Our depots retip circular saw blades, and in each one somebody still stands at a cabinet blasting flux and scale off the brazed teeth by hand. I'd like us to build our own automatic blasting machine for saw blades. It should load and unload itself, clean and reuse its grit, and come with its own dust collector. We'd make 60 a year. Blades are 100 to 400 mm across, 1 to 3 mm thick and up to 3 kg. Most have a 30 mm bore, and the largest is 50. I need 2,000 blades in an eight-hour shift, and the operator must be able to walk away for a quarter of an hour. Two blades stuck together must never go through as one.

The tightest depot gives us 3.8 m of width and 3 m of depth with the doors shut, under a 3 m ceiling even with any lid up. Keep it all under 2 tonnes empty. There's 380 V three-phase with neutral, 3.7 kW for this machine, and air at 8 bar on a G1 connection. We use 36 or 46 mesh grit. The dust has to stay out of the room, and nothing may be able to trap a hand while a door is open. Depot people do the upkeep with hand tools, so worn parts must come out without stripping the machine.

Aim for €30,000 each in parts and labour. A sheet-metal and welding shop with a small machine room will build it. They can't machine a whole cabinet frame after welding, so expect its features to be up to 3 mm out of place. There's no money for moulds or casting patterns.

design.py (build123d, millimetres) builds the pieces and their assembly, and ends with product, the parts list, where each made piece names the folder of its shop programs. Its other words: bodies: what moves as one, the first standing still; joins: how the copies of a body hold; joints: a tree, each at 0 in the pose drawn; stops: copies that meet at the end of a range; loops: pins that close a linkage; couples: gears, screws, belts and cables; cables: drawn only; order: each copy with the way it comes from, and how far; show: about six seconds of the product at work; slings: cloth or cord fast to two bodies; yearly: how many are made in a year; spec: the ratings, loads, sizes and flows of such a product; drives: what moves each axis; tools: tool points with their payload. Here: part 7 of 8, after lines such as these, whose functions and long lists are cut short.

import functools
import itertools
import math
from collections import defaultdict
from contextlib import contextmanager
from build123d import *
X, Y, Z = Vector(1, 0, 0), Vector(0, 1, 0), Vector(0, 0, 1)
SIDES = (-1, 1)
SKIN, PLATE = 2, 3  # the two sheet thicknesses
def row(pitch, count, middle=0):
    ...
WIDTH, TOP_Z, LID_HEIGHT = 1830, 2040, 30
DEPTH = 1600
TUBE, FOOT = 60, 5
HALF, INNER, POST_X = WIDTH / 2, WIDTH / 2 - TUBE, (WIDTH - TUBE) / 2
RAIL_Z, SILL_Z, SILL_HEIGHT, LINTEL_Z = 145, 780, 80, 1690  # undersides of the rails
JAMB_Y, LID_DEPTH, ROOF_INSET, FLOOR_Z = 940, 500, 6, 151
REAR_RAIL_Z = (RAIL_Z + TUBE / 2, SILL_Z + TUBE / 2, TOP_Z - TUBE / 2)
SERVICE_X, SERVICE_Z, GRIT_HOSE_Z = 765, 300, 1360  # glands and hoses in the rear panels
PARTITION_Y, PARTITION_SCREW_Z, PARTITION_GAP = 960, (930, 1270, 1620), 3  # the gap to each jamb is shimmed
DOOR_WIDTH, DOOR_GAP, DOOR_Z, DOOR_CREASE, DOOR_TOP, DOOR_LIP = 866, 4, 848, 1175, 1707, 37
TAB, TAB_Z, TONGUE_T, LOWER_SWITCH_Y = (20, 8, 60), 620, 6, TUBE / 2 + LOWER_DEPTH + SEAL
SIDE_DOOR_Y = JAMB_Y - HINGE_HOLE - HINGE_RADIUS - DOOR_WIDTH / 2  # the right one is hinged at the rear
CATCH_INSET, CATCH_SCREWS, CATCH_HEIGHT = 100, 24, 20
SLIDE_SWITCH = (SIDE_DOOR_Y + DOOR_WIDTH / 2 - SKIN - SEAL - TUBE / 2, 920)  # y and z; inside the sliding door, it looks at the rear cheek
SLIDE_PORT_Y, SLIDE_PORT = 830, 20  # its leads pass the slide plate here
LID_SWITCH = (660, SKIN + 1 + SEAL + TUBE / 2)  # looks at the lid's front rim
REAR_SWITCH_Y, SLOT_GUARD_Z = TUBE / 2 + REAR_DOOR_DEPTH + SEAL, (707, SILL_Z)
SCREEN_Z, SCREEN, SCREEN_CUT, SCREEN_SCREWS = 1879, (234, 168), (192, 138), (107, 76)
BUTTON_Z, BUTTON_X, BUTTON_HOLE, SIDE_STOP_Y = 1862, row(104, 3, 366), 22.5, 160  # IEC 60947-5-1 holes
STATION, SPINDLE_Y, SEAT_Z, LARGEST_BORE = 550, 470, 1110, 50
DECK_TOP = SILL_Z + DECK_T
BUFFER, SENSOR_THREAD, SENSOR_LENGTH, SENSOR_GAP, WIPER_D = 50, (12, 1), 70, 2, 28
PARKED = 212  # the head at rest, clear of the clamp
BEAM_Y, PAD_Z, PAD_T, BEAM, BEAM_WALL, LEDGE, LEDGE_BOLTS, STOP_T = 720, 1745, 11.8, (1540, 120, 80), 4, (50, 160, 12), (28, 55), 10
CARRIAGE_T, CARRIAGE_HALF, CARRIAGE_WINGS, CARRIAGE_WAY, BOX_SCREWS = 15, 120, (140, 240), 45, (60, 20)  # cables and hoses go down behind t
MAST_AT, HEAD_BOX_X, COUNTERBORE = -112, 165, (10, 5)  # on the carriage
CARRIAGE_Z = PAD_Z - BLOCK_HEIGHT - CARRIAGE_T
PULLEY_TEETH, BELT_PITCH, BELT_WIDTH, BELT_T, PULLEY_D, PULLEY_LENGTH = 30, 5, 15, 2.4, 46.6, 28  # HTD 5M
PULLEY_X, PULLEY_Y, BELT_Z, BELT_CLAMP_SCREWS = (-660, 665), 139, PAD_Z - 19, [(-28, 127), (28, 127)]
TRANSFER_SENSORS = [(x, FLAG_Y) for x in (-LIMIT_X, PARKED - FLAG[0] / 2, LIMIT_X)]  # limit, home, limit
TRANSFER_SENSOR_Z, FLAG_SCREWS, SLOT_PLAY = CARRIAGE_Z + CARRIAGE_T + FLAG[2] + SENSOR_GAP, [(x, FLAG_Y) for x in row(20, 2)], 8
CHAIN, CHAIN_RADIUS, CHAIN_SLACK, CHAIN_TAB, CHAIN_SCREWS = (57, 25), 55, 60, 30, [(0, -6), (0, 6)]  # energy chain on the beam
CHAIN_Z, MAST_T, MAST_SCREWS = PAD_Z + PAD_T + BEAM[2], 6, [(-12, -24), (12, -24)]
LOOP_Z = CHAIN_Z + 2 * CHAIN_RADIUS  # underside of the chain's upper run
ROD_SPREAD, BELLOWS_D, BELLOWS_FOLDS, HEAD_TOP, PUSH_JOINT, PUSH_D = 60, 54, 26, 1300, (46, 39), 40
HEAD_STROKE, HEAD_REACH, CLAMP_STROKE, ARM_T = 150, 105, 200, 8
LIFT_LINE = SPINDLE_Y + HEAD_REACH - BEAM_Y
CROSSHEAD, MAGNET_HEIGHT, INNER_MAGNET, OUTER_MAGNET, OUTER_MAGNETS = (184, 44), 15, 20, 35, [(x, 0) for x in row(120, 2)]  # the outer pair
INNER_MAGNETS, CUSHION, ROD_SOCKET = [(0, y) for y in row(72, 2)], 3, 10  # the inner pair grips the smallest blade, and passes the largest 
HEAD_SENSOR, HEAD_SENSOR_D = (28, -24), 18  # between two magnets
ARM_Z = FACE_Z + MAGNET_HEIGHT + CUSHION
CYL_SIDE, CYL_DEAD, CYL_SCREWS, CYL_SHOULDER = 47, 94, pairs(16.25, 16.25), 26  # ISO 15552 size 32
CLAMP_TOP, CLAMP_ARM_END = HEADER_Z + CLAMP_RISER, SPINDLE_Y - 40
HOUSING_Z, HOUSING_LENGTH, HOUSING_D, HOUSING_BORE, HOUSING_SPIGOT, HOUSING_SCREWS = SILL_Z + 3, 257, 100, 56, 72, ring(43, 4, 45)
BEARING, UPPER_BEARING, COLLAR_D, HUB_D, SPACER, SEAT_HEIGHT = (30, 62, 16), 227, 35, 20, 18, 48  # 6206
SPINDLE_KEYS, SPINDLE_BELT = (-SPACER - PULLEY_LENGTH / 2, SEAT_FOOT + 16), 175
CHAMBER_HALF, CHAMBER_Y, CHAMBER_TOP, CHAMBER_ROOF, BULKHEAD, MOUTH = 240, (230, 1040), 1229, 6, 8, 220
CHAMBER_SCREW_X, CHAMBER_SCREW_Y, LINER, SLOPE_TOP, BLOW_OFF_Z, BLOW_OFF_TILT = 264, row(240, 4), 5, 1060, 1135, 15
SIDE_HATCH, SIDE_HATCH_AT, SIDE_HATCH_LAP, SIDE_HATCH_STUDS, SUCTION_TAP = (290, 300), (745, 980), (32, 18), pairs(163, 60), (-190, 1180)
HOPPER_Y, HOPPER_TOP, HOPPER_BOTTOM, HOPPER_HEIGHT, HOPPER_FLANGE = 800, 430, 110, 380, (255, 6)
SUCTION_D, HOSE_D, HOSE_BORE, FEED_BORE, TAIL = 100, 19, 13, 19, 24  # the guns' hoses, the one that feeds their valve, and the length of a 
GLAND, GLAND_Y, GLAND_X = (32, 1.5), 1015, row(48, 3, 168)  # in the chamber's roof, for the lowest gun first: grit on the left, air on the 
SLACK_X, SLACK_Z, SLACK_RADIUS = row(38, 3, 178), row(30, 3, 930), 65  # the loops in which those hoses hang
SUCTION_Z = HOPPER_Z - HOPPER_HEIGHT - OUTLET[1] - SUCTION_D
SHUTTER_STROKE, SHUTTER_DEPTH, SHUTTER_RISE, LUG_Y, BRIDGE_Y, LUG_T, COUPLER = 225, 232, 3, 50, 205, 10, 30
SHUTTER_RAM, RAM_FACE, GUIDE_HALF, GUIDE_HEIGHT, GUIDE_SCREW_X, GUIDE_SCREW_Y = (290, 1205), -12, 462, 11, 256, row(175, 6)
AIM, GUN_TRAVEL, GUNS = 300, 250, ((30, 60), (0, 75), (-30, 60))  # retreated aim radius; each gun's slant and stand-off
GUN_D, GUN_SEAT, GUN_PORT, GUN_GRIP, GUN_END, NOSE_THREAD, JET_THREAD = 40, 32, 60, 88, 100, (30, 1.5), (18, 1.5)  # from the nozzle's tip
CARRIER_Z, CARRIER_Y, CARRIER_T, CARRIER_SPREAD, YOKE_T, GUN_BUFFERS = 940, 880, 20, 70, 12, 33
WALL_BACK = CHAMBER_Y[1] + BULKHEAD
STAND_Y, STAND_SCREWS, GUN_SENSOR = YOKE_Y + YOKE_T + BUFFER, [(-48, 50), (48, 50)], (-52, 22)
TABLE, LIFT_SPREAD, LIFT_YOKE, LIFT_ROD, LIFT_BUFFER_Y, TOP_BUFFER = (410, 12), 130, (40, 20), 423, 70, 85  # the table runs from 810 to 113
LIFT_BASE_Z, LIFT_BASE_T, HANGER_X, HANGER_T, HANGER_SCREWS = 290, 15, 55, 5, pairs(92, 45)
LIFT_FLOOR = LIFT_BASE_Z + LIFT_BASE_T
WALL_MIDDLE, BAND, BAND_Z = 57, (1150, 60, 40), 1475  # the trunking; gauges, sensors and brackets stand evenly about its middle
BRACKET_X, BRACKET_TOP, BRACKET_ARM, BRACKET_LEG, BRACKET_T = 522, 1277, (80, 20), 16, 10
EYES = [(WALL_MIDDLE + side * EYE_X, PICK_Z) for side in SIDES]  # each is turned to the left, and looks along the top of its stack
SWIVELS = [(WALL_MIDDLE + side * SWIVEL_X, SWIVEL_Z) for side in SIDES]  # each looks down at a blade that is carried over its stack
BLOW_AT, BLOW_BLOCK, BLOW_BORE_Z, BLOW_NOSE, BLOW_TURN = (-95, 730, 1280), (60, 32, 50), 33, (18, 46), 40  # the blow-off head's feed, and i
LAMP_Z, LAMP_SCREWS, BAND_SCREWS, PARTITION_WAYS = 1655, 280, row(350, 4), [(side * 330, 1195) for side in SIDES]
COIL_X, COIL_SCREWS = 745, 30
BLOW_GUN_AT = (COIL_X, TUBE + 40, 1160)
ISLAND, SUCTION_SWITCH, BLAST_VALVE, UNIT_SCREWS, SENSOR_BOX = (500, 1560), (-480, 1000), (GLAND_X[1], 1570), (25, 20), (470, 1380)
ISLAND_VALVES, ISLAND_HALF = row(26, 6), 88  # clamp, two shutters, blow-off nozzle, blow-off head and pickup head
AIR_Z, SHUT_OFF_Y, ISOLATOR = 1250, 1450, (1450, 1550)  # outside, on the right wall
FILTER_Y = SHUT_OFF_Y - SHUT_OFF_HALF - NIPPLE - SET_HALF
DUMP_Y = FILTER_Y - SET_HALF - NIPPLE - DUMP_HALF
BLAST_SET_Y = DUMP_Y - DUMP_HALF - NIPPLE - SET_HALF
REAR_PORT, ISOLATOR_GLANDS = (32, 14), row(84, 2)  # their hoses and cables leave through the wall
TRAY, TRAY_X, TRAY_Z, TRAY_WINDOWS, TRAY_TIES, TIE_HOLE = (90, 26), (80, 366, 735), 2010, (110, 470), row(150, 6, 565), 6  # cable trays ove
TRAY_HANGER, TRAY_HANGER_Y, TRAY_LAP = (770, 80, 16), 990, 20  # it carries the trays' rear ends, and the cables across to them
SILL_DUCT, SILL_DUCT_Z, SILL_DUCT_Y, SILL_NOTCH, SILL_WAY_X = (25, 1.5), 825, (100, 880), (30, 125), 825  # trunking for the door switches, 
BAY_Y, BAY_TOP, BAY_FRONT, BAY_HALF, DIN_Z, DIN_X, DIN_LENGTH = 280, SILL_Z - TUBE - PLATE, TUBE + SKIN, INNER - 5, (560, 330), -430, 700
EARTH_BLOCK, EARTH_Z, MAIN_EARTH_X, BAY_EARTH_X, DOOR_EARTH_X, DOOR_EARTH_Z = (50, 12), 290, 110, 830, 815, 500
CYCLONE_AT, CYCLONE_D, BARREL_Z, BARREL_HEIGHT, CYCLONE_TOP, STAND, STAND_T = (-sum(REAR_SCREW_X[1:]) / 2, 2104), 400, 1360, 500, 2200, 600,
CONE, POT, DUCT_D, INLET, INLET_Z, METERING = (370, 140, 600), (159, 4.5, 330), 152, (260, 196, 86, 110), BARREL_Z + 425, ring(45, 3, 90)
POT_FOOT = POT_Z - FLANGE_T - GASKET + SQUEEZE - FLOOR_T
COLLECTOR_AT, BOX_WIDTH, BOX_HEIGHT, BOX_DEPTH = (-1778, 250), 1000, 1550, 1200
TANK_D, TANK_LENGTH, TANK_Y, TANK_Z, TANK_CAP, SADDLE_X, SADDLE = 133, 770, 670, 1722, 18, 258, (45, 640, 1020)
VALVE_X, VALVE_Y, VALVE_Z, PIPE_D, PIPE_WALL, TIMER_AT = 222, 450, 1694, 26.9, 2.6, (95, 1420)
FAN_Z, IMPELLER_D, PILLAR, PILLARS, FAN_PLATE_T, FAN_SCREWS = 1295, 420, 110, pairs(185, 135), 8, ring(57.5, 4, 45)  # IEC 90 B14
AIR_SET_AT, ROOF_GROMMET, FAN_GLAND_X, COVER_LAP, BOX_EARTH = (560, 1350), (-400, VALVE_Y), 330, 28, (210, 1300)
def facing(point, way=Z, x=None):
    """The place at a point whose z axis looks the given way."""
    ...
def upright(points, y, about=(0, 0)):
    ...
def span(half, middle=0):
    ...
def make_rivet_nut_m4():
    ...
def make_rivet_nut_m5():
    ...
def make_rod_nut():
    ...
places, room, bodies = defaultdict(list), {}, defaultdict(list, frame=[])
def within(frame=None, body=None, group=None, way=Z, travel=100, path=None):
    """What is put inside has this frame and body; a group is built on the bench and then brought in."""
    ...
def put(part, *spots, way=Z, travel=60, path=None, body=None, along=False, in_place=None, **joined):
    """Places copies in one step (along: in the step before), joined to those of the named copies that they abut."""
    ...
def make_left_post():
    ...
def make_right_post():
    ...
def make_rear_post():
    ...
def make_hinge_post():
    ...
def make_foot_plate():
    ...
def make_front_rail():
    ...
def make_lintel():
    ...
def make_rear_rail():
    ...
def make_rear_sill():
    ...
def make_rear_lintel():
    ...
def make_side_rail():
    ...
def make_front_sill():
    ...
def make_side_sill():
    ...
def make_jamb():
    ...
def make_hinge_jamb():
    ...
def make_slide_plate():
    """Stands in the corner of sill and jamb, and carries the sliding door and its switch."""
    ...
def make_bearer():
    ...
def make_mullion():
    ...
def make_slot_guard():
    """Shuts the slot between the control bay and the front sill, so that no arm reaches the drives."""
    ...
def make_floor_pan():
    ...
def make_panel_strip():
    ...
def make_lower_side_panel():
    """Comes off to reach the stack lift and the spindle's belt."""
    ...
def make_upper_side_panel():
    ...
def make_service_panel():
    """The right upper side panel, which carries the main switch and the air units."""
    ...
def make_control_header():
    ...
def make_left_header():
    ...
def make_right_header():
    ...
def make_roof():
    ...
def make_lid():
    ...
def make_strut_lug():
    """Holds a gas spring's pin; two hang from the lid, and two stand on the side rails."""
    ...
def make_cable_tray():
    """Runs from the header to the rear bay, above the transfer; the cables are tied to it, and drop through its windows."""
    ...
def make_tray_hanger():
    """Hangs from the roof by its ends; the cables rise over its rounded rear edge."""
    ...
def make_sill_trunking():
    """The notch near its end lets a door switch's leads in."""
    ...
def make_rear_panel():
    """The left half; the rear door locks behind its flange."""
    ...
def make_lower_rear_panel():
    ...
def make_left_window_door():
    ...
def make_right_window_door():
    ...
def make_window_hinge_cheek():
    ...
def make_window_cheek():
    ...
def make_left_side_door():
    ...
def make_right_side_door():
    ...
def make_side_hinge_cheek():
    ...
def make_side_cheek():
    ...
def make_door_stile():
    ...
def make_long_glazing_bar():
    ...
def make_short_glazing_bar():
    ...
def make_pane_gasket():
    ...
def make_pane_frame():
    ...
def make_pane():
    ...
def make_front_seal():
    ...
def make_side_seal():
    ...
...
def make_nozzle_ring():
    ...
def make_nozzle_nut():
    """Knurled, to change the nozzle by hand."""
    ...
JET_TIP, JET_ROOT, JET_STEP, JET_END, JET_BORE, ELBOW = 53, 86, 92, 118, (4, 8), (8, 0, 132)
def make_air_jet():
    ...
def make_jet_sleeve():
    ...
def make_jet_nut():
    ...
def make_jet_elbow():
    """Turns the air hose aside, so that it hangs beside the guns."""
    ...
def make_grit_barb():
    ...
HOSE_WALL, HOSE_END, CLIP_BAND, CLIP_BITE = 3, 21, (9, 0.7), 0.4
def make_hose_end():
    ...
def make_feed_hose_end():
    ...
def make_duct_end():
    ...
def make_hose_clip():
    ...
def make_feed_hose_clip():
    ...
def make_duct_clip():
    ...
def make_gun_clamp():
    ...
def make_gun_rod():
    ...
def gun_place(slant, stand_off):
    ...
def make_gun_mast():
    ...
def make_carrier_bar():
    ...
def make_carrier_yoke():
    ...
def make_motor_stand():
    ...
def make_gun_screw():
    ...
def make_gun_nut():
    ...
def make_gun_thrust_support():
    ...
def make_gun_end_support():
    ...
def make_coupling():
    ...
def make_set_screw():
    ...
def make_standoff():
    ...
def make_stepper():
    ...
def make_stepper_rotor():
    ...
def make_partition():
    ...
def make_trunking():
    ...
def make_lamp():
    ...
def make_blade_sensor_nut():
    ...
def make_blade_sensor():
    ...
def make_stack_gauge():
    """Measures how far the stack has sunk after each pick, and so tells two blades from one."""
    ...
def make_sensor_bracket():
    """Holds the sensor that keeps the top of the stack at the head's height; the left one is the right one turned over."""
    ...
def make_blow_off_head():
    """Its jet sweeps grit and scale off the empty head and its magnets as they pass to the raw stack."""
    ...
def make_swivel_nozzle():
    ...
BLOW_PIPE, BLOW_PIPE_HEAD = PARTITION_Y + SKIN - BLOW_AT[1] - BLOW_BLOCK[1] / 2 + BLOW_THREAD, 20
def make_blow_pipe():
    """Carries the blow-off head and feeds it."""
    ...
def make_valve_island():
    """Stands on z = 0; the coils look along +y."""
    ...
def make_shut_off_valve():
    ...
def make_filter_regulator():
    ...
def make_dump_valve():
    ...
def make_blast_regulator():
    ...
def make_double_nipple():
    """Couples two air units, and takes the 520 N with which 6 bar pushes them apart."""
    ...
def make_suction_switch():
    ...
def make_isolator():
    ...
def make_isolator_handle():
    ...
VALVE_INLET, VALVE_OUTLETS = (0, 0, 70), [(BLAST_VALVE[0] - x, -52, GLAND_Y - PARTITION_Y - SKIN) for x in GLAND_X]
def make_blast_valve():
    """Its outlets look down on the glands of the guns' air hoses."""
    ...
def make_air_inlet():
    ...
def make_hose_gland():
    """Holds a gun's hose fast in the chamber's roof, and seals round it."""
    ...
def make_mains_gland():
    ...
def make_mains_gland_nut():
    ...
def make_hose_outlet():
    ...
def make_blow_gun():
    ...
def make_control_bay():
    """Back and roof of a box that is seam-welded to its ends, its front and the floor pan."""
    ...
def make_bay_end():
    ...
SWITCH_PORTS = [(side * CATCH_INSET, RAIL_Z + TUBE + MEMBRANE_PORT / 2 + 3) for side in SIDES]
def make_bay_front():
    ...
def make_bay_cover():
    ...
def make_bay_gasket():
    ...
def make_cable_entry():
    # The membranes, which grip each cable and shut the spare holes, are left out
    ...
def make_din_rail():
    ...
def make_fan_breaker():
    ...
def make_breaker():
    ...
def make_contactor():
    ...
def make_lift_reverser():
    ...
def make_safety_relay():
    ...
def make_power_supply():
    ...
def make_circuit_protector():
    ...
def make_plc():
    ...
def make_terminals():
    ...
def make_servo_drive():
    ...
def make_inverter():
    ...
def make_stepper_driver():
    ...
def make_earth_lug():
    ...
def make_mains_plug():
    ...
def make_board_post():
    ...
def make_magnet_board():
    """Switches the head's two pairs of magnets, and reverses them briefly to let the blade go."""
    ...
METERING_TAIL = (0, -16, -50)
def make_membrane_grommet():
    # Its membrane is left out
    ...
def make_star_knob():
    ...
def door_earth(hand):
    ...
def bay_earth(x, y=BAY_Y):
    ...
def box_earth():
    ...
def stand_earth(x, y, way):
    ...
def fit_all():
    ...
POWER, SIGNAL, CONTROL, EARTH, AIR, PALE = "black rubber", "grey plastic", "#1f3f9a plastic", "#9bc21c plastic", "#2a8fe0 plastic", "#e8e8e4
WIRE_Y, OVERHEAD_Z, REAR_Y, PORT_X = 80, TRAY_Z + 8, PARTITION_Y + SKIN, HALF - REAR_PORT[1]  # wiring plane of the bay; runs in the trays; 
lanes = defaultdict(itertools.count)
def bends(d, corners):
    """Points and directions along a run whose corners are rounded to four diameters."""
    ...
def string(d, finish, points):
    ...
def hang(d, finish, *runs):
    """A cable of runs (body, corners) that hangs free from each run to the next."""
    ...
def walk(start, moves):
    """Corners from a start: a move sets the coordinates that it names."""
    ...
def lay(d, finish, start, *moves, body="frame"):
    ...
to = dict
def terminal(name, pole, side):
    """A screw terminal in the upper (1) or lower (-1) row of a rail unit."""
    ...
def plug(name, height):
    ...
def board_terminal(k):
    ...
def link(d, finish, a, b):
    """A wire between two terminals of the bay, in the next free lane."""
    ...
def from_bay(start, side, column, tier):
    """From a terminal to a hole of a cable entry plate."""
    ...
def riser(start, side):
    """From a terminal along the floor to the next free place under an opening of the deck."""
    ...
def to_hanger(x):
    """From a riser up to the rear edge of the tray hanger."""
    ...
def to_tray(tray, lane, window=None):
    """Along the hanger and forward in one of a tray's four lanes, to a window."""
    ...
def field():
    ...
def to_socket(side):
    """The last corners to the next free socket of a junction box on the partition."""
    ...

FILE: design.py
def valve_port(k, j):
    return ISLAND[0] + ISLAND_VALVES[k], REAR_Y + 56, ISLAND[1] - 18 + 14 * j


def from_lug(place, away):
    """The first corners of an earth wire: out of the lug's barrel, then further along and off the sheet."""
    return [(place * Pos(x, 0, EARTH_BLOCK[1] + 3 + z)).position for x, z in ((20, 0), (36, 0), (36 + away[0], away[1]))]


def slack_hose(finish, tip, side, k, onward):
    """From a tail on a gun: aside, down round a loop, and up through a gland. 740 to 890 hang there, of which the carrier's full stroke needs 490."""
    r, out = SLACK_RADIUS, X * side
    corner, centre, gland = Vector(side * SLACK_X[k], tip.Y, tip.Z), Vector(side * SLACK_X[k], GLAND_Y - r, SLACK_Z[k]), (side * GLAND_X[k], GLAND_Y, SLACK_Z[k])
    down = (centre - corner).normalized().rotate(Axis.X, -math.degrees(math.asin(r / (centre - corner).length)))
    moving = [(tip, out), (corner - out * r, out), (corner + down * r, down), (centre + down.cross(X) * r, down)]
    bottom = (centre + gland - Y * r) / 2 - Z * r, (Vector(gland) - centre + Y * r).normalized()
    string(HOSE_D, finish, [("gun carrier", *point) for point in moving] + [("frame", *point) for point in [bottom, *bends(HOSE_D, walk(gland, onward))]])


def wire_bay():
    upper, lower = lambda name, pole=1: terminal(name, pole, 1), lambda name, pole=1: terminal(name, pole, -1)
    supply, plug_at, (feed, outlet) = lower("Breaker-1", 0), (SERVICE_X, DEPTH + 450, 32), [ISOLATOR[1] + z for z in ISOLATOR_GLANDS]
    lay(14, POWER, plug_at, to(y=DEPTH + 250), to(z=SERVICE_Z), to(y=ISOLATOR[0]), to(z=feed), to(x=PORT_X))
    put(make_mains_plug(), facing(plug_at, Y))
    lay(14, POWER, *from_bay(supply, 1, 6, 0), to(y=ISOLATOR[0]), to(x=SERVICE_X - 60), to(z=outlet), to(x=PORT_X))
    for a, b in ((lower("Breaker-1"), lower("Breaker-2", 0)), (lower("Breaker-2"), lower("Fan breaker-1")), (upper("Breaker-1"), upper("Contactor-1")), (upper("Fan breaker-1"), upper("Contactor-3")),
                 (lower("Contactor-1"), lower("Contactor-2", 0)), (upper("Contactor-2", 0), upper("Lift reverser-1")), (upper("Contactor-2"), upper("Lift reverser-2")),
                 (upper("Contactor-2"), plug("Servo drive-1", -15)), (upper("Contactor-2"), plug("Inverter-1", -15)), (upper("Breaker-2"), upper("Power supply-1"))):
        link(6, POWER, a, b)
    rail = lambda: upper("Terminals-1", next(lanes["rail"]))
    output = lambda: upper("PLC-1", next(lanes["output"]))
    stop_relay, guard_relay = "Safety relay-1", "Safety relay-2"
    for a, b in ((lower("Power supply-1"), lower("Circuit protector-1", 0)), (lower("Circuit protector-1", 2), rail()),
                 (rail(), output()), (rail(), upper(stop_relay, 0)), (rail(), board_terminal(0)), (rail(), lower("PLC-1", 0)), (rail(), lower("PLC-1", 3)),
                 (upper(stop_relay), upper(guard_relay, 0)), (upper(stop_relay, 2), output()), (output(), lower("Contactor-3", 2)),
                 (upper(guard_relay), lower("Contactor-1", 2)), (upper(guard_relay), lower("Contactor-2", 2)), (upper(guard_relay, 2), plug("Stepper driver-1", -15)), (upper(guard_relay, 2), output()),
                 (lower(stop_relay, 2), lower("PLC-1", 1)), (lower(guard_relay, 2), lower("PLC-1", 2)), (lower("Fan breaker-1", 2), lower("PLC-1", 4)),
                 (output(), lower("Lift reverser-1", 0)), (output(), lower("Lift reverser-2", 0)), (output(), board_terminal(1)),
                 *[(output(), plug(name, 38)) for name in ("Servo drive-1", "Inverter-1", "Stepper driver-1")], (board_terminal(2), rail()), (board_terminal(3), rail())):
        link(5, CONTROL, a, b)
    clamps = field(), field()
    lay(4, EARTH, (supply.X, 130, supply.Z), to(x=clamps[0].X - 25, y=110, z=400), to(z=clamps[0].Z - 30), to(x=clamps[0].X, y=170), to(z=clamps[0].Z), clamps[0])
    lay(5, EARTH, *from_lug(bay_earth(MAIN_EARTH_X), (0, 45)), to(y=130), to(x=clamps[1].X, z=clamps[1].Z), clamps[1])
    for hand, door in ((-1, "left lower door"), (1, "right lower door")):
        start, *rest = from_lug(bay_earth(hand * BAY_EARTH_X, BAY_FRONT), (20, 0))
        hang(4, EARTH, ("frame", walk(start, [*rest, to(y=35, z=DOOR_EARTH_Z + 100), to(x=hand * (DOOR_EARTH_X - 60)), to(z=DOOR_EARTH_Z - 120)])), (door, from_lug(door_earth(hand), (20, 0))[::-1]))
    post, leg = (from_lug(place, (20, 0)) for place in (stand_earth(-POST_X, DEPTH, Y), stand_earth(CYCLONE_AT[0] - (STAND - TUBE) / 2, CYCLONE_AT[1] - STAND / 2, -Y)))
    lay(5, EARTH, *post, *leg[::-1])


def wire_machine():
    pad_top, sensor = PAD_Z + PAD_T, SENSOR_LENGTH + 10
    # Motors
    for height, d, z in ((-50, 8, 157), (18, 7, 187)):
        lay(d, POWER if height < 0 else SIGNAL, *riser(plug("Servo drive-1", height), -1), to(z=pad_top + z), to(x=PULLEY_X[0]), to(y=BEAM_Y + PULLEY_Y + 42))
    lay(8, POWER, *from_bay(plug("Inverter-1", -50), -1, 0, 2), to(y=SPINDLE_Y - 128), to(z=400), to(x=120 - SPINDLE_BELT), to(z=DRIVE_FACE - 132))
    for side, starter in ((-1, "Lift reverser-1"), (1, "Lift reverser-2")):
        lay(8, POWER, *from_bay(terminal(starter, 2, -1), side, 6, 2), to(y=340), (side * STATION + 105, 400, LIFT_BASE_Z - 58), to(y=SPINDLE_Y + 75))
        for k, z in enumerate(LIFT_SENSORS):
            end = side * (STATION + LIFT_YOKE[0] + SENSOR_GAP + sensor)
            lay(4, SIGNAL, *from_bay(field(), side, 7, k), to(y=320), to(x=end + side * (40 - 10 * k)), to(y=SPINDLE_Y), to(z=LIFT_FLOOR + z), to(x=end))
    face = HOUSING_Z - SPACER - PULLEY_LENGTH - PLATE - SENSOR_GAP
    lay(4, SIGNAL, *from_bay(field(), -1, 0, 1), to(y=SPINDLE_Y + TURN_SENSOR[1]), to(x=0), to(z=face - sensor))
    # Junction boxes and valve island
    for side in SIDES:
        lay(9, SIGNAL, *riser(field(), side), to(z=SENSOR_BOX[1] + 110), to(y=REAR_Y + 15), to(x=side * (SENSOR_BOX[0] - 30), z=SENSOR_BOX[1] + 70), to(z=SENSOR_BOX[1] + 28))
    lay(8, SIGNAL, *riser(field(), 1), to(z=ISLAND[1] + 100), to(y=REAR_Y + 40), to(x=ISLAND[0] + ISLAND_VALVES[1]), to(z=ISLAND[1] + 34))
    # Header and stop circuit, in the trays
    lay(7, SIGNAL, *riser(terminal("PLC-1", 8, -1), 1), *to_hanger(270), *to_tray(0, 0, 0), to(z=SCREEN_Z - 45), to(x=0), to(y=44))
    for start, x, lane in zip((field(), field(), terminal("Safety relay-1", 0, -1)), BUTTON_X, row(12, 3, TRAY_X[1])):
        lay(5, SIGNAL, *riser(start, 1), *to_hanger(lane), to(y=TRAY_WINDOWS[0] - 10), to(z=TRAY_Z - 50), to(x=x, z=BUTTON_Z), to(y=46))
    lay(5, SIGNAL, *riser(terminal("Safety relay-2", 0, -1), 1), *to_hanger(440), *to_tray(2, 3), to(y=230), to(y=170, z=TOP_Z + 10), to(x=LID_SWITCH[0], y=100), to(y=LID_SWITCH[1] + 6))
    lay(5, SIGNAL, *riser(terminal("Safety relay-1", 1, -1), 1), *to_hanger(455), *to_tray(2, 2, 0), to(z=BUTTON_Z), to(y=SIDE_STOP_Y), to(x=HALF - 46))
    # Guard switches: one chain in the sills' trunking, from the left side door round to the rear door; the lower doors' leads stay in the bay
    sill, duct_x, duct_y = SILL_Z + SILL_HEIGHT + CATCH_HEIGHT / 2, INNER - SILL_DUCT[0] / 2, TUBE + SILL_DUCT[0] / 2
    switch_x, switch_y, rear_switch = DOOR_GAP / 2 + CATCH_INSET, SIDE_DOOR_Y - DOOR_WIDTH / 2 + CATCH_INSET, REAR_RAIL_Z[1] + TUBE / 2 + CATCH_HEIGHT
    from_front = lambda x: [(x, 36, sill), to(y=duct_y), to(z=SILL_DUCT_Z)]
    to_slide = lambda k: [to(y=SLIDE_PORT_Y + k), to(z=SLIDE_SWITCH[1] + k), to(x=-HALF - PARTITION_GAP - CATCH_HEIGHT / 2), to(y=SLIDE_SWITCH[0] - 6)]
    lay(5, SIGNAL, *riser(terminal("Safety relay-2", 1, -1), -1), to(z=SILL_DUCT_Z), to(y=REAR_Y + 80), to(x=-SILL_WAY_X), to(y=JAMB_Y), to(x=-duct_x, y=SILL_DUCT_Y[1] + 10), *to_slide(4))
    lay(5, SIGNAL, *from_front(10 - switch_x), to(x=switch_x - 10), to(z=sill), to(y=36))
    lay(5, SIGNAL, *from_front(-switch_x - 10), to(x=-duct_x), *to_slide(-4))
    lay(5, SIGNAL, *from_front(switch_x + 10), to(x=duct_x), to(y=switch_y - 10), to(z=sill), to(x=POST_X - 6))
    lay(5, SIGNAL, (POST_X - 6, switch_y + 10, sill), to(x=duct_x), to(z=SILL_DUCT_Z), to(y=SILL_DUCT_Y[1] + 10), to(x=SILL_WAY_X, y=JAMB_Y), to(y=REAR_Y + 30), to(y=REAR_Y + 100, z=DECK_TOP + 3),
        to(y=DEPTH - 180), to(y=DEPTH - duct_y, z=SILL_DUCT_Z), to(x=CATCH_INSET), to(z=rear_switch + 22), to(y=DEPTH - REAR_SWITCH_Y + 15), to(z=rear_switch))
    for k, (x, z) in enumerate(SWITCH_PORTS):
        lay(5, SIGNAL, terminal("Safety relay-2", 1, -1), to(y=110 + 8 * k), to(z=z), to(x=x), to(y=LOWER_SWITCH_Y + 6))
    lay(5, SIGNAL, *riser(terminal("Safety relay-2", 1, 1), 1), to(z=AIR_Z - 60), to(y=DUMP_Y), to(x=840), to(z=AIR_Z - 8), to(x=PORT_X))
    # Sensors and valves, gathered at the two junction boxes
    for x, y, z in upright(EYES, PARTITION_Y + 30 - BRACKET_T) + upright(SWIVELS, PARTITION_Y + 30):
        lay(4, SIGNAL, (x, y, z), to(y=1050), *to_socket(math.copysign(1, x)))
    for side in SIDES:
        lay(4, SIGNAL, (WALL_MIDDLE + side * BAND[0] / 2, PARTITION_Y - 24, BAND_Z - 4), to(x=WALL_MIDDLE + side * 4), to(y=1085 + side * 5), *to_socket(-1))
    for x, y in TRANSFER_SENSORS:
        lay(4, SIGNAL, (x, BEAM_Y + y, TRANSFER_SENSOR_Z + sensor), to(z=1840), to(y=1070), to(z=1660), to(y=1110), *to_socket(math.copysign(1, x)))
    lay(4, SIGNAL, (GUN_SENSOR[0], STAND_Y - BUFFER + SENSOR_GAP + sensor, CARRIER_Z + GUN_SENSOR[1]), to(y=STAND_Y + 70), to(x=-300), to(y=1080), *to_socket(-1))
    lay(4, SIGNAL, (BLAST_VALVE[0], REAR_Y + 35, BLAST_VALVE[1] + 75), to(z=BLAST_VALVE[1] + 110), to(y=1035), to(x=290), to(z=1450), *to_socket(1))
    lay(4, SIGNAL, (PORT_X, FILTER_Y, AIR_Z + 8), to(x=820), to(z=1300), to(y=1062), *to_socket(1))
    lay(4, SIGNAL, (SUCTION_SWITCH[0], REAR_Y + 32, SUCTION_SWITCH[1] + 29), to(z=1200), to(y=1060), *to_socket(-1))
    lay(4, SIGNAL, (24, SPINDLE_Y + 15, 1600), to(x=TRAY_X[0] + 18), to(y=TRAY_WINDOWS[1] - 10, z=1900), to(z=OVERHEAD_Z), to(y=TRAY_HANGER_Y - 5), to(x=315), to(y=1068), to(z=1470), *to_socket(1))
    for side, y in ((-1, 630), (1, 310)):
        lay(4, SIGNAL, (side * (SHUTTER_RAM[0] + 11), y, SHUTTER_RAM[1]), to(x=side * 342), to(y=1070), *to_socket(side))
    # Gun drive and lamp
    lay(7, POWER, *riser(plug("Stepper driver-1", -50), 1), to(z=CARRIER_Z - 60), to(y=STAND_Y + 100), to(x=150, z=CARRIER_Z), to(x=28))
    lay(5, SIGNAL, *riser(field(), 1), to(z=BAND_Z + 4), to(x=WALL_MIDDLE), to(y=PARTITION_Y - 22), to(z=LAMP_Z - 20))

def wire_carriage():
    top, lift_y, on_beam, on_mast = CARRIAGE_Z + CARRIAGE_T, BEAM_Y + LIFT_LINE, CHAIN_Z + CHAIN[1] / 2, LOOP_Z + CHAIN[1] / 2
    mast, box, way_y = PARKED + MAST_AT, PARKED + HEAD_BOX_X, lift_y + CARRIAGE_WAY
    left, right = span(ROD_SPREAD, PARKED)
    socket = lambda k, side: (box + row(28, 4)[k], lift_y + side * 13, top + 40)

    def through_chain(d, finish, y, feed, leads):
        bend = Vector(CHAIN_BEND, y, on_beam + CHAIN_RADIUS)
        loop = [("transfer", bend + out * CHAIN_RADIUS, out.cross(Y)) for out in (-Z, X, Z)]
        fixed = bends(d, walk(feed[0], [*feed[1:], to(z=on_beam), to(x=MAST_AT - 130 + (y - BEAM_Y)), to(y=y), to(x=MAST_AT + CHAIN_TAB)]))
        moving = bends(d, walk((mast, y, on_mast), leads))
        string(d, finish, [("frame", *point) for point in fixed] + loop + [("transfer", *point) for point in moving])

    through_chain(9, SIGNAL, BEAM_Y + 17, riser(field(), -1), [to(x=mast - 130), to(z=on_beam + 60), to(y=way_y), to(x=box - 14), (box - 14, lift_y + 13, top + 110), socket(1, 1)])
    for j, z in enumerate((CARRIAGE_Z - 14, CARRIAGE_Z - CYL_DEAD - HEAD_STROKE + 14)):
        down = [to(x=mast - 60 - 12 * j), to(y=way_y + 5), to(z=top + 85 + 10 * j), to(x=left + row(12, 2)[j]), to(z=z - 60), to(y=way_y + 50), to(x=PARKED), to(z=z), to(y=lift_y + 35.5)]
        through_chain(6, AIR, BEAM_Y - 18 + 12 * j, [valve_port(5, j), to(y=1135 + 10 * j), to(x=330)], down)
    lay(4, SIGNAL, socket(0, 1), to(z=top + 75), to(x=right - 7, y=way_y - 4), to(z=CARRIAGE_Z - 30), to(x=PARKED + 12), to(z=1580), (PARKED, lift_y + 19, 1560), body="transfer")
    # A coiled cable of seven cores, which draws out to three times its length, feeds the magnets and their sensor; it ends in three plugs, one for each pair of magnets and one for the sensor
    coil = Helix(38, 8 * 38, 12, (right, way_y, CARRIAGE_Z - 60), -Z)
    lead = bends(4, walk(socket(2, 1), [to(z=top + 95), to(x=right + 4, y=way_y + 4), to(z=CARRIAGE_Z - 30)]))
    for tail in (socket(3, 1), socket(2, -1)):
        lay(4, POWER, tail, to(z=top + 58), (*socket(2, 1)[:2], top + 78), body="transfer")
    turns = [("transfer" if k < 16 else "head", coil @ (k / 32), coil % (k / 32)) for k in range(33)]
    string(4, POWER, [*[("transfer", *point) for point in lead], *turns, ("head", (right, way_y, ARM_Z + SPLITTER_ENDS[1]), -Z)])
    with within(Pos(PARKED, SPINDLE_Y, ARM_Z - CUSHION - 2.5)):
        units = [(OUTER_MAGNETS[0], OUTER_MAGNET), (INNER_MAGNETS[1], INNER_MAGNET), (INNER_MAGNETS[0], INNER_MAGNET), (HEAD_SENSOR, HEAD_SENSOR_D), (OUTER_MAGNETS[1], OUTER_MAGNET)]
        for lane, (spot, d) in zip(row(4, 5, ROD_SPREAD / 2), units):
            hub, unit, turn = Vector(*SPLITTER), Vector(*spot), Vector(lane, HEAD_REACH - 25)
            behind = Vector(lane, HEAD_REACH + 15)
            lay(2.5, POWER, hub + (behind - hub).normalized() * SPLITTER_THREAD[0] / 2, tuple(behind), tuple(turn), tuple(unit + (turn - unit).normalized() * d / 2), body="head")


def pipe_machine():
    way_x, way_z = PARTITION_WAYS[1]
    lay(FEED_BORE + 2 * HOSE_WALL, POWER, (PORT_X - TAIL, BLAST_SET_Y, AIR_Z), to(x=700), to(x=560, y=1290), to(x=BLAST_VALVE[0]), to(z=BLAST_VALVE[1]), to(y=REAR_Y + VALVE_INLET[2] + TAIL))
    lay(10, AIR, (PORT_X, DUMP_Y, AIR_Z + 6), to(x=760), to(z=ISLAND[1]), to(y=REAR_Y + 12), to(x=ISLAND[0] + ISLAND_HALF))
    lay(6, PALE, (SUCTION_TAP[0], WALL_BACK + 16, SUCTION_TAP[1]), to(y=1110), to(x=-280), to(z=SUCTION_SWITCH[1]), to(y=1060), to(x=SUCTION_SWITCH[0]), to(y=REAR_Y + 50))
    for j in (0, 1):
        lay(6, AIR, valve_port(0, j), to(y=1058 - 8 * j), to(z=1700 + 10 * j), to(x=285 + 15 * j), to(z=OVERHEAD_Z), *to_tray(0, 1 + j, 1),
            to(y=SPINDLE_Y, z=CLAMP_TOP - 14 - j * (CYL_DEAD + CLAMP_STROKE - 28)), to(x=35.5))
        for k, side in ((1, -1), (2, 1)):
            port = SPINDLE_Y + side * (RAM_FACE - 10 - j * (SHUTTER_STROKE + 48))
            lay(6, AIR, valve_port(k, j), to(y=1080 + 10 * j), to(z=SHUTTER_RAM[1] + 10 * j), to(x=side * (way_x - 2)), to(y=port), (side * (SHUTTER_RAM[0] + 13.5), port, SHUTTER_RAM[1]))
    lay(8, AIR, valve_port(3, 0), to(y=1105), to(z=way_z - 12), to(x=way_x), to(y=900), to(y=780, z=BLOW_OFF_Z), to(y=140), to(x=0), to(y=CHAMBER_Y[0] - PLATE - 16))
    lay(8, AIR, valve_port(4, 0), to(y=1120), to(z=BLOW_AT[2]), to(x=BLOW_AT[0]), to(y=REAR_Y + BLOW_PIPE_HEAD))
    # Blow gun on its coiled hose
    outlet = Vector(*BLOW_GUN_AT[:2], LINTEL_Z + TUBE / 2)
    lay(8, AIR, (PORT_X, FILTER_Y, AIR_Z - 6), to(x=COIL_X), to(z=1420), to(y=TRAY_HANGER_Y + 85), to(z=OVERHEAD_Z), to(y=outlet.Y), to(z=outlet.Z + 12))
    coil = Helix(38, 9 * 38, 22, outlet - Z * 150, -Z)
    turns = [("frame", outlet - Z * 12, -Z), *[("frame", coil @ (k / 36), coil % (k / 36)) for k in range(37)], ("blow gun", BLOW_GUN_AT, -Z)]
    string(6, "#d3201c plastic", turns)
    # Each gun's hoses hang in a loop from the gun to their glands, and lie still from there on
    for k, gun in enumerate(GUNS[::-1]):
        on_gun = lambda spot: (gun_place(*gun) * Pos(spot)).position
        u, v = METERING[(1, 0, 2)[k]]
        to_valve = [to(z=BLAST_VALVE[1] + VALVE_OUTLETS[k][1] - TAIL)]
        to_pot = [to(z=GRIT_HOSE_Z), to(y=DEPTH + 100 + 30 * k), to(z=POT_FOOT + METERING_TAIL[2]), to(x=CYCLONE_AT[0] + u), to(y=CYCLONE_AT[1] + v + METERING_TAIL[1] - TAIL)]
        slack_hose(POWER, on_gun(Vector(ELBOW) + X * TAIL), 1, k, to_valve)
        slack_hose("#c9a24a rubber", on_gun((-GUN_D / 2 - BARB, 0, GUN_PORT)), -1, k, to_pot)
    inlet = Vector(CYCLONE_AT[0] + INLET[0] + 50, CYCLONE_AT[1] + sum(INLET[1:3]) / 2, INLET_Z)
    hang(SUCTION_D, "grey rubber", ("frame", [(0, HOPPER_Y + SUCTION_D + 50, SUCTION_Z), (0, DEPTH - 20, SUCTION_Z)]),
         ("frame", walk((0, DEPTH + 20, SUCTION_Z), [to(y=inlet.Y), to(x=inlet.X + 380, z=INLET_Z), inlet])))


def wire_collector():
    wall, roof = -BOX_WIDTH / 2, BOX_HEIGHT
    box, (set_y, set_z) = (wall - 16, TIMER_AT[0] + 52), AIR_SET_AT
    left, front = COLLECTOR_AT
    floor_run = DEPTH + 160  # the collector's cable and air hose are laid on site, side by side behind both units
    lay(14, POWER, *from_bay(terminal("Contactor-3", 1, -1), -1, 6, 0), to(y=1400), to(x=-SERVICE_X, z=SERVICE_Z), to(y=floor_run), to(z=8),
        to(x=left + box[0]), to(z=300), to(y=front + 260), to(z=TIMER_AT[1] - 40), to(y=front + box[1]))
    lay(10, AIR, (HALF + 10, FILTER_Y - 33, AIR_Z - 30), to(z=6), to(y=floor_run + 13), to(x=left + wall - 44), to(y=front + set_y - 120), to(z=set_z), to(y=front + set_y - 42))
    with within(Pos(*COLLECTOR_AT, 0)):
        lay(13, POWER, (*box, TIMER_AT[1]), to(y=320), to(z=1000), to(y=BOX_DEPTH + 90), to(x=FAN_GLAND_X), to(z=FAN_Z), to(y=960), to(x=135))
        lay(5, EARTH, *from_lug(box_earth(), (20, 0)), (wall - 15, box[1] + 25, TIMER_AT[1] - 58), to(y=box[1]))
        foot = (-VALVE_X - 35, VALVE_Y + 45, roof + 22)
        lay(11, POWER, (*box, TIMER_AT[1] + 40), to(y=740), to(x=wall - 30, z=roof + 25), to(x=wall + 90, y=560, z=roof + 28), foot)
        for side in SIDES:
            x = side * VALVE_X
            lay(5, PALE, foot, to(x=x + 30 - side * 10, y=VALVE_Y + 75), to(x=x + 24, z=VALVE_Z + 116), (x - 26, VALVE_Y + 50, VALVE_Z + 116), to(y=VALVE_Y + 14))
        lay(16, PALE, (-TANK_LENGTH / 2 - TANK_CAP - 60, TANK_Y, TANK_Z), to(x=wall - 44), to(z=set_z), to(y=set_y + 42))
        lay(12, PALE, (-VALVE_X - 38, VALVE_Y, TANK_Z), to(x=-VALVE_X - 60), to(x=ROOF_GROMMET[0], z=roof + 60), to(z=roof - 30))


if __name__ == "__main__":
    fit_all()
    assembly = Compound(children=[
        *[at * make_front_rail() for at in places["Front rail"]],  # Front rail
        *[at * make_left_post() for at in places["Left post"]],  # Left post
        *[at * make_right_post() for at in places["Right post"]],  # Right post
        *[at * make_front_sill() for at in places["Front sill"]],  # Front sill
        *[at * make_lintel() for at in places["Lintel"]],  # Lintel
        *[at * make_side_rail() for at in places["Side rail"]],  # Side rail
        *[at * make_side_sill() for at in places["Side sill"]],  # Side sill
        *[at * make_rear_post() for at in places["Rear post"]],  # Rear post
        *[at * make_hinge_post() for at in places["Hinge post"]],  # Hinge post
        *[at * make_rear_rail() for at in places["Rear rail"]],  # Rear rail
        *[at * make_rear_sill() for at in places["Rear sill"]],  # Rear sill
        *[at * make_rear_lintel() for at in places["Rear lintel"]],  # Rear lintel
        *[at * make_foot_plate() for at in places["Foot plate"]],  # Foot plate
        *[at * make_jamb() for at in places["Jamb"]],  # Jamb
        *[at * make_hinge_jamb() for at in places["Hinge jamb"]],  # Hinge jamb
        *[at * make_slide_plate() for at in places["Slide plate"]],  # Slide plate
        *[at * make_bearer() for at in places["Bearer"]],  # Bearer
        *[at * make_mullion() for at in places["Mullion"]],  # Mullion
        *[at * make_strut_lug() for at in places["Strut lug"]],  # Strut lug
        *[at * make_ledge() for at in places["Ledge"]],  # Ledge
        *[at * make_clamp_arm() for at in places["Clamp arm"]],  # Clamp arm
        *[at * make_clamp_riser() for at in places["Clamp riser"]],  # Clamp riser
        *[at * make_clamp_plate() for at in places["Clamp plate"]],  # Clamp plate
        *[at * make_control_bay() for at in places["Control bay"]],  # Control bay
        *[at * make_bay_front() for at in places["Bay front"]],  # Bay front
        *[at * make_bay_end() for at in places["Bay end"]],  # Bay end
        *[at * make_slot_guard() for at in places["Slot guard"]],  # Slot guard
        *[at * make_floor_pan() for at in places["Floor pan"]],  # Floor pan
        *[at * make_panel_strip() for at in places["Panel strip"]],  # Panel strip
        *[at * make_upper_side_panel() for at in places["Upper side panel"]],  # Upper side panel
        *[at * make_left_header() for at in places["Left header"]],  # Left header
        *[at * make_service_panel() for at in places["Service panel"]],  # Service panel
        *[at * make_right_header() for at in places["Right header"]],  # Right header
        *[at * make_control_header() for at in places["Control header"]],  # Control header
        *[at * make_cable_tray() for at in places["Cable tray"]],  # Cable tray
        *[at * make_roof() for at in places["Roof"]],  # Roof
        *[at * make_tray_hanger() for at in places["Tray hanger"]],  # Tray hanger
        *[at * make_cable_entry() for at in places["Cable entry"]],  # Cable entry
        *[at * make_deck() for at in places["Deck"]],  # Deck
        *[at * make_grate() for at in places["Grate"]],  # Grate
        *[at * make_hopper_flange() for at in places["Hopper flange"]],  # Hopper flange
        *[at * make_hopper_half() for at in places["Hopper half"]],  # Hopper half
        *[at * make_hopper_outlet() for at in places["Hopper outlet"]],  # Hopper outlet
        *[at * make_suction_bend() for at in places["Suction bend"]],  # Suction bend
        *[at * make_duct_end() for at in places["Duct end"]],  # Duct end
        *[at * make_duct_clip() for at in places["Duct clip"]],  # Duct clip
        *[at * make_spindle_housing() for at in places["Spindle housing"]],  # Spindle housing
        *[at * make_spindle_outer_ring() for at in places["Spindle outer ring"]],  # Spindle outer ring
        *[at * make_spindle_inner_ring() for at in places["Spindle inner ring"]],  # Spindle inner ring
        *[at * make_spindle() for at in places["Spindle"]],  # Spindle
        *[at * make_bearing_spacer() for at in places["Bearing spacer"]],  # Bearing spacer
        *[at * make_spindle_seal() for at in places["Spindle seal"]],  # Spindle seal
        *[at * make_spindle_spacer() for at in places["Spindle spacer"]],  # Spindle spacer
        *[at * make_key_6() for at in places["Key 6"]],  # Key 6
        *[at * make_spindle_pulley() for at in places["Spindle pulley"]],  # Spindle pulley
        *[at * make_turn_flag() for at in places["Turn flag"]],  # Turn flag
        *[at * make_spindle_gearmotor() for at in places["Spindle gearmotor"]],  # Spindle gearmotor
        *[at * make_spindle_gear_shaft() for at in places["Spindle gear shaft"]],  # Spindle gear shaft
        *[at * make_drive_plate() for at in places["Drive plate"]],  # Drive plate
        *[at * make_end_washer_m8() for at in places["End washer M8"]],  # End washer M8
        *[at * make_spacer_sleeve() for at in places["Spacer sleeve"]],  # Spacer sleeve
        *[at * make_proximity_switch() for at in places["Proximity switch"]],  # Proximity switch
        *[at * make_sensor_nut() for at in places["Sensor nut"]],  # Sensor nut
        *[at * make_spindle_belt() for at in places["Spindle belt"]],  # Spindle belt
        *[at * make_ball_bush() for at in places["Ball bush"]],  # Ball bush
        *[at * make_rod_wiper() for at in places["Rod wiper"]],  # Rod wiper
        *[at * make_lift_end_support() for at in places["Lift end support"]],  # Lift end support
        *[at * make_long_buffer() for at in places["Long buffer"]],  # Long buffer
        *[at * make_lift_gearmotor() for at in places["Lift gearmotor"]],  # Lift gearmotor
        *[at * make_lift_gear_sleeve() for at in places["Lift gear sleeve"]],  # Lift gear sleeve
        *[at * make_lift_base() for at in places["Lift base"]],  # Lift base
        *[at * make_lift_screw() for at in places["Lift screw"]],  # Lift screw
        *[at * make_lift_nut() for at in places["Lift nut"]],  # Lift nut
        *[at * make_lift_thrust_support() for at in places["Lift thrust support"]],  # Lift thrust support
        *[at * make_key_5() for at in places["Key 5"]],  # Key 5
        *[at * make_buffer() for at in places["Buffer"]],  # Buffer
        *[at * make_lift_yoke() for at in places["Lift yoke"]],  # Lift yoke
        *[at * make_lift_hanger() for at in places["Lift hanger"]],  # Lift hanger
        *[at * make_lift_rod() for at in places["Lift rod"]],  # Lift rod
        *[at * make_stack_table() for at in places["Stack table"]],  # Stack table
        *[at * make_centring_post() for at in places["Centring post"]],  # Centring post
        *[at * make_deck_washer() for at in places["Deck washer"]],  # Deck washer
        *[at * make_deck_seal() for at in places["Deck seal"]],  # Deck seal
        *[at * make_bulkhead() for at in places["Bulkhead"]],  # Bulkhead
        *[at * make_chamber_side() for at in places["Chamber side"]],  # Chamber side
        *[at * make_hatch_side() for at in places["Hatch side"]],  # Hatch side
        *[at * make_hatch_stud() for at in places["Hatch stud"]],  # Hatch stud
        *[at * make_chamber_slope() for at in places["Chamber slope"]],  # Chamber slope
        *[at * make_standpipe() for at in places["Standpipe"]],  # Standpipe
        *[at * make_chamber_front() for at in places["Chamber front"]],  # Chamber front
        *[at * make_ram_bracket() for at in places["Ram bracket"]],  # Ram bracket
        *[at * make_inlet_baffle() for at in places["Inlet baffle"]],  # Inlet baffle
        *[at * make_screw_hood() for at in places["Screw hood"]],  # Screw hood
        *[at * make_chamber_roof() for at in places["Chamber roof"]],  # Chamber roof
        *[at * make_slope_liner() for at in places["Slope liner"]],  # Slope liner
        *[at * make_side_liner() for at in places["Side liner"]],  # Side liner
        *[at * make_hatch_side_liner() for at in places["Hatch side liner"]],  # Hatch side liner
        *[at * make_front_liner() for at in places["Front liner"]],  # Front liner
        *[at * make_blow_off_nozzle() for at in places["Blow-off nozzle"]],  # Blow-off nozzle
        *[at * make_blow_off_nut() for at in places["Blow-off nut"]],  # Blow-off nut
        *[at * make_suction_tap() for at in places["Suction tap"]],  # Suction tap
        *[at * make_carrier_boot() for at in places["Carrier boot"]],  # Carrier boot
        *[at * make_gun_end_support() for at in places["Gun end support"]],  # Gun end support
        *[at * make_carrier_bar() for at in places["Carrier bar"]],  # Carrier bar
        *[at * make_gun_mast() for at in places["Gun mast"]],  # Gun mast
        *[at * make_gun_body() for at in places["Gun body"]],  # Gun body
        *[at * make_nozzle_ring() for at in places["Nozzle ring"]],  # Nozzle ring
        *[at * make_nozzle() for at in places["Nozzle"]],  # Nozzle
        *[at * make_nozzle_nut() for at in places["Nozzle nut"]],  # Nozzle nut
        *[at * make_air_jet() for at in places["Air jet"]],  # Air jet
        *[at * make_jet_sleeve() for at in places["Jet sleeve"]],  # Jet sleeve
        *[at * make_jet_nut() for at in places["Jet nut"]],  # Jet nut
        *[at * make_grit_barb() for at in places["Grit barb"]],  # Grit barb
        *[at * make_gun_clamp() for at in places["Gun clamp"]],  # Gun clamp
        *[at * make_gun_rod() for at in places["Gun rod"]],  # Gun rod
        *[at * make_jet_elbow() for at in places["Jet elbow"]],  # Jet elbow
        *[at * make_hose_end() for at in places["Hose end"]],  # Hose end
        *[at * make_hose_clip() for at in places["Hose clip"]],  # Hose clip
        *[at * make_carrier_rod() for at in places["Carrier rod"]],  # Carrier rod
        *[at * make_gun_screw() for at in places["Gun screw"]],  # Gun screw
        *[at * make_gun_nut() for at in places["Gun nut"]],  # Gun nut
        *[at * make_carrier_yoke() for at in places["Carrier yoke"]],  # Carrier yoke
        *[at * make_shutter_guide() for at in places["Shutter guide"]],  # Shutter guide
        *[at * make_shutter_cylinder() for at in places["Shutter cylinder"]],  # Shutter cylinder
        *[at * make_shutter_piston() for at in places["Shutter piston"]],  # Shutter piston
        *[at * make_nose_nut() for at in places["Nose nut"]],  # Nose nut
        *[at * make_rod_coupler() for at in places["Rod coupler"]],  # Rod coupler
        *[at * make_shutter() for at in places["Shutter"]],  # Shutter
        *[at * make_shutter_lug() for at in places["Shutter lug"]],  # Shutter lug
        *[at * make_shutter_bridge() for at in places["Shutter bridge"]],  # Shutter bridge
        *[at * make_shutter_runner() for at in places["Shutter runner"]],  # Shutter runner
        *[at * make_shutter_facing() for at in places["Shutter facing"]],  # Shutter facing
        *[at * make_motor_stand() for at in places["Motor stand"]],  # Motor stand
        *[at * make_gun_thrust_support() for at in places["Gun thrust support"]],  # Gun thrust support
        *[at * make_standoff() for at in places["Standoff"]],  # Standoff
        *[at * make_coupling() for at in places["Coupling"]],  # Coupling
        *[at * make_stepper() for at in places["Stepper"]],  # Stepper
        *[at * make_stepper_rotor() for at in places["Stepper rotor"]],  # Stepper rotor
        *[at * make_set_screw() for at in places["Set screw"]],  # Set screw
        *[at * make_blade_seat() for at in places["Blade seat"]],  # Blade seat
        *[at * make_shroud() for at in places["Shroud"]],  # Shroud
        *[at * make_seat_cover() for at in places["Seat cover"]],  # Seat cover
        *[at * make_wear_sleeve() for at in places["Wear sleeve"]],  # Wear sleeve
        *[at * make_bore_adapter() for at in places["Bore adapter"]],  # Bore adapter
        *[at * make_sieve() for at in places["Sieve"]],  # Sieve
        *[at * make_chamber_hatch() for at in places["Chamber hatch"]],  # Chamber hatch
        *[at * make_hatch_liner() for at in places["Hatch liner"]],  # Hatch liner
        *[at * make_star_knob() for at in places["Star knob"]],  # Star knob
        *[at * make_clamp_cylinder() for at in places["Clamp cylinder"]],  # Clamp cylinder
        *[at * make_clamp_piston() for at in places["Clamp piston"]],  # Clamp piston
        *[at * make_rod_nut() for at in places["Rod nut"]],  # Rod nut
        *[at * make_clamp_stub() for at in places["Clamp stub"]],  # Clamp stub
        *[at * make_pad_seal() for at in places["Pad seal"]],  # Pad seal
        *[at * make_pad_cap() for at in places["Pad cap"]],  # Pad cap
        *[at * make_pad_inner_ring() for at in places["Pad inner ring"]],  # Pad inner ring
        *[at * make_pad_outer_ring() for at in places["Pad outer ring"]],  # Pad outer ring
        *[at * make_end_washer_m5() for at in places["End washer M5"]],  # End washer M5
        *[at * make_clamp_pad() for at in places["Clamp pad"]],  # Clamp pad
        *[at * make_pad_face() for at in places["Pad face"]],  # Pad face
        *[at * make_stub_sleeve() for at in places["Stub sleeve"]],  # Stub sleeve
        *[at * make_rail_pad() for at in places["Rail pad"]],  # Rail pad
        *[at * make_beam() for at in places["Beam"]],  # Beam
        *[at * make_profile_rail() for at in places["Profile rail"]],  # Profile rail
        *[at * make_rail_block() for at in places["Rail block"]],  # Rail block
        *[at * make_stop_bracket() for at in places["Stop bracket"]],  # Stop bracket
        *[at * make_servo() for at in places["Servo"]],  # Servo
        *[at * make_servo_shaft() for at in places["Servo shaft"]],  # Servo shaft
        *[at * make_transfer_pulley() for at in places["Transfer pulley"]],  # Transfer pulley
        *[at * make_idler_axle() for at in places["Idler axle"]],  # Idler axle
        *[at * make_idler_wheel() for at in places["Idler wheel"]],  # Idler wheel
        *[at * make_transfer_belt() for at in places["Transfer belt"]],  # Transfer belt
        *[at * make_belt_clamp() for at in places["Belt clamp"]],  # Belt clamp
        *[at * make_transfer_flag() for at in places["Transfer flag"]],  # Transfer flag
        *[at * make_carriage() for at in places["Carriage"]],  # Carriage
        *[at * make_junction_box() for at in places["Junction box"]],  # Junction box
        *[at * make_chain_mast() for at in places["Chain mast"]],  # Chain mast
        *[at * make_head_cylinder() for at in places["Head cylinder"]],  # Head cylinder
        *[at * make_head_piston() for at in places["Head piston"]],  # Head piston
        *[at * make_head_bellows() for at in places["Head bellows"]],  # Head bellows
        *[at * make_push_rod() for at in places["Push rod"]],  # Push rod
        *[at * make_push_joint() for at in places["Push joint"]],  # Push joint
        *[at * make_head_arm() for at in places["Head arm"]],  # Head arm
        *[at * make_crosshead() for at in places["Crosshead"]],  # Crosshead
        *[at * make_head_rod() for at in places["Head rod"]],  # Head rod
        *[at * make_lead_splitter() for at in places["Lead splitter"]],  # Lead splitter
        *[at * make_magnet_cushion() for at in places["Magnet cushion"]],  # Magnet cushion
        *[at * make_inner_magnet() for at in places["Inner magnet"]],  # Inner magnet
        *[at * make_outer_magnet() for at in places["Outer magnet"]],  # Outer magnet
        *[at * make_head_sensor() for at in places["Head sensor"]],  # Head sensor
        *[at * make_energy_chain() for at in places["Energy chain"]],  # Energy chain
        *[at * make_dowel() for at in places["Dowel"]],  # Dowel
        *[at * make_partition() for at in places["Partition"]],  # Partition
        *[at * make_way_grommet() for at in places["Way grommet"]],  # Way grommet
        *[at * make_trunking() for at in places["Trunking"]],  # Trunking
        *[at * make_lamp() for at in places["Lamp"]],  # Lamp
        *[at * make_blade_sensor() for at in places["Blade sensor"]],  # Blade sensor
        *[at * make_blade_sensor_nut() for at in places["Blade sensor nut"]],  # Blade sensor nut

        *[at * make_stack_gauge() for at in places["Stack gauge"]],  # Stack gauge
        *[at * make_sensor_bracket() for at in places["Sensor bracket"]],  # Sensor bracket
        *[at * make_swivel_nozzle() for at in places["Swivel nozzle"]],  # Swivel nozzle
        *[at * make_blow_off_head() for at in places["Blow-off head"]],  # Blow-off head
        *[at * make_blow_pipe() for at in places["Blow pipe"]],  # Blow pipe
        *[at * make_valve_island() for at in places["Valve island"]],  # Valve island
        *[at * make_suction_switch() for at in places["Suction switch"]],  # Suction switch
        *[at * make_blast_valve() for at in places["Blast valve"]],  # Blast valve
        *[at * make_feed_hose_end() for at in places["Feed hose end"]],  # Feed hose end
        *[at * make_feed_hose_clip() for at in places["Feed hose clip"]],  # Feed hose clip
        *[at * make_shim() for at in places["Shim"]],  # Shim
        *[at * make_hose_gland() for at in places["Hose gland"]],  # Hose gland
        *[at * make_hose_outlet() for at in places["Hose outlet"]],  # Hose outlet
        *[at * make_blow_gun() for at in places["Blow gun"]],  # Blow gun
        *[at * make_shut_off_valve() for at in places["Shut-off valve"]],  # Shut-off valve
        *[at * make_filter_regulator() for at in places["Filter regulator"]],  # Filter regulator
        *[at * make_dump_valve() for at in places["Dump valve"]],  # Dump valve
        *[at * make_blast_regulator() for at in places["Blast regulator"]],  # Blast regulator
        *[at * make_air_inlet() for at in places["Air inlet"]],  # Air inlet
        *[at * make_double_nipple() for at in places["Double nipple"]],  # Double nipple
        *[at * make_isolator() for at in places["Isolator"]],  # Isolator
        *[at * make_isolator_handle() for at in places["Isolator handle"]],  # Isolator handle
        *[at * make_earth_block() for at in places["Earth block"]],  # Earth block
        *[at * make_earth_lug() for at in places["Earth lug"]],  # Earth lug
        *[at * make_membrane_grommet() for at in places["Membrane grommet"]],  # Membrane grommet
        *[at * make_rivet_nut_m5() for at in places["Rivet nut M5"]],  # Rivet nut M5
        *[at * make_rivet_nut_m4() for at in places["Rivet nut M4"]],  # Rivet nut M4
        *[at * make_din_rail() for at in places["DIN rail"]],  # DIN rail
        *[at * make_breaker() for at in places["Breaker"]],  # Breaker
        *[at * make_fan_breaker() for at in places["Fan breaker"]],  # Fan breaker
        *[at * make_contactor() for at in places["Contactor"]],  # Contactor
        *[at * make_lift_reverser() for at in places["Lift reverser"]],  # Lift reverser
        *[at * make_power_supply() for at in places["Power supply"]],  # Power supply
        *[at * make_circuit_protector() for at in places["Circuit protector"]],  # Circuit protector
        *[at * make_terminals() for at in places["Terminals"]],  # Terminals
        *[at * make_safety_relay() for at in places["Safety relay"]],  # Safety relay
        *[at * make_plc() for at in places["PLC"]],  # PLC
        *[at * make_servo_drive() for at in places["Servo drive"]],  # Servo drive
        *[at * make_inverter() for at in places["Inverter"]],  # Inverter
        *[at * make_stepper_driver() for at in places["Stepper driver"]],  # Stepper driver
        *[at * make_board_post() for at in places["Board post"]],  # Board post
        *[at * make_magnet_board() for at in places["Magnet board"]],  # Magnet board
        *[at * make_touchscreen() for at in places["Touchscreen"]],  # Touchscreen
        *[at * make_display() for at in places["Display"]],  # Display
        *[at * make_start_bezel() for at in places["Start bezel"]],  # Start bezel
        *[at * make_start_cap() for at in places["Start cap"]],  # Start cap
        *[at * make_contact_block() for at in places["Contact block"]],  # Contact block
        *[at * make_selector_bezel() for at in places["Selector bezel"]],  # Selector bezel
        *[at * make_selector_knob() for at in places["Selector knob"]],  # Selector knob
        *[at * make_stop_collar() for at in places["Stop collar"]],  # Stop collar
        *[at * make_stop_head() for at in places["Stop head"]],  # Stop head
        *[at * make_sill_trunking() for at in places["Sill trunking"]],  # Sill trunking
        *[at * make_saw_blade() for at in places["Saw blade"]],  # Saw blade
        *[at * make_front_seal() for at in places["Front seal"]],  # Front seal
        *[at * make_door_switch() for at in places["Door switch"]],  # Door switch
        *[at * make_left_window_door() for at in places["Left window door"]],  # Left window door
        *[at * make_window_hinge_cheek() for at in places["Window hinge cheek"]],  # Window hinge cheek
        *[at * make_window_cheek() for at in places["Window cheek"]],  # Window cheek
        *[at * make_long_glazing_bar() for at in places["Long glazing bar"]],  # Long glazing bar
        *[at * make_short_glazing_bar() for at in places["Short glazing bar"]],  # Short glazing bar
        *[at * make_pane_gasket() for at in places["Pane gasket"]],  # Pane gasket
        *[at * make_pane() for at in places["Pane"]],  # Pane
        *[at * make_pane_frame() for at in places["Pane frame"]],  # Pane frame
        *[at * make_handle() for at in places["Handle"]],  # Handle
        *[at * make_hinge_door_leaf() for at in places["Hinge door leaf"]],  # Hinge door leaf
        *[at * make_hinge_frame_leaf() for at in places["Hinge frame leaf"]],  # Hinge frame leaf
        *[at * make_side_seal() for at in places["Side seal"]],  # Side seal
        *[at * make_door_bar() for at in places["Door bar"]],  # Door bar
        *[at * make_door_rail() for at in places["Door rail"]],  # Door rail
        *[at * make_door_block() for at in places["Door block"]],  # Door block
        *[at * make_left_side_door() for at in places["Left side door"]],  # Left side door
        *[at * make_side_hinge_cheek() for at in places["Side hinge cheek"]],  # Side hinge cheek
        *[at * make_side_cheek() for at in places["Side cheek"]],  # Side cheek
        *[at * make_door_stile() for at in places["Door stile"]],  # Door stile
        *[at * make_right_window_door() for at in places["Right window door"]],  # Right window door
        *[at * make_right_side_door() for at in places["Right side door"]],  # Right side door
        *[at * make_bay_gasket() for at in places["Bay gasket"]],  # Bay gasket
        *[at * make_bay_cover() for at in places["Bay cover"]],  # Bay cover
        *[at * make_left_lower_door() for at in places["Left lower door"]],  # Left lower door
        *[at * make_door_tab() for at in places["Door tab"]],  # Door tab
        *[at * make_right_lower_door() for at in places["Right lower door"]],  # Right lower door
        *[at * make_lock_case() for at in places["Lock case"]],  # Lock case
        *[at * make_lock_handle() for at in places["Lock handle"]],  # Lock handle
        *[at * make_lock_tongue() for at in places["Lock tongue"]],  # Lock tongue
        *[at * make_lower_side_panel() for at in places["Lower side panel"]],  # Lower side panel
        *[at * make_lower_rear_panel() for at in places["Lower rear panel"]],  # Lower rear panel
        *[at * make_rear_panel() for at in places["Rear panel"]],  # Rear panel
        *[at * make_mains_gland() for at in places["Mains gland"]],  # Mains gland
        *[at * make_mains_gland_nut() for at in places["Mains gland nut"]],  # Mains gland nut
        *[at * make_panel_grommet() for at in places["Panel grommet"]],  # Panel grommet
        *[at * make_duct_grommet() for at in places["Duct grommet"]],  # Duct grommet
        *[at * make_lid() for at in places["Lid"]],  # Lid
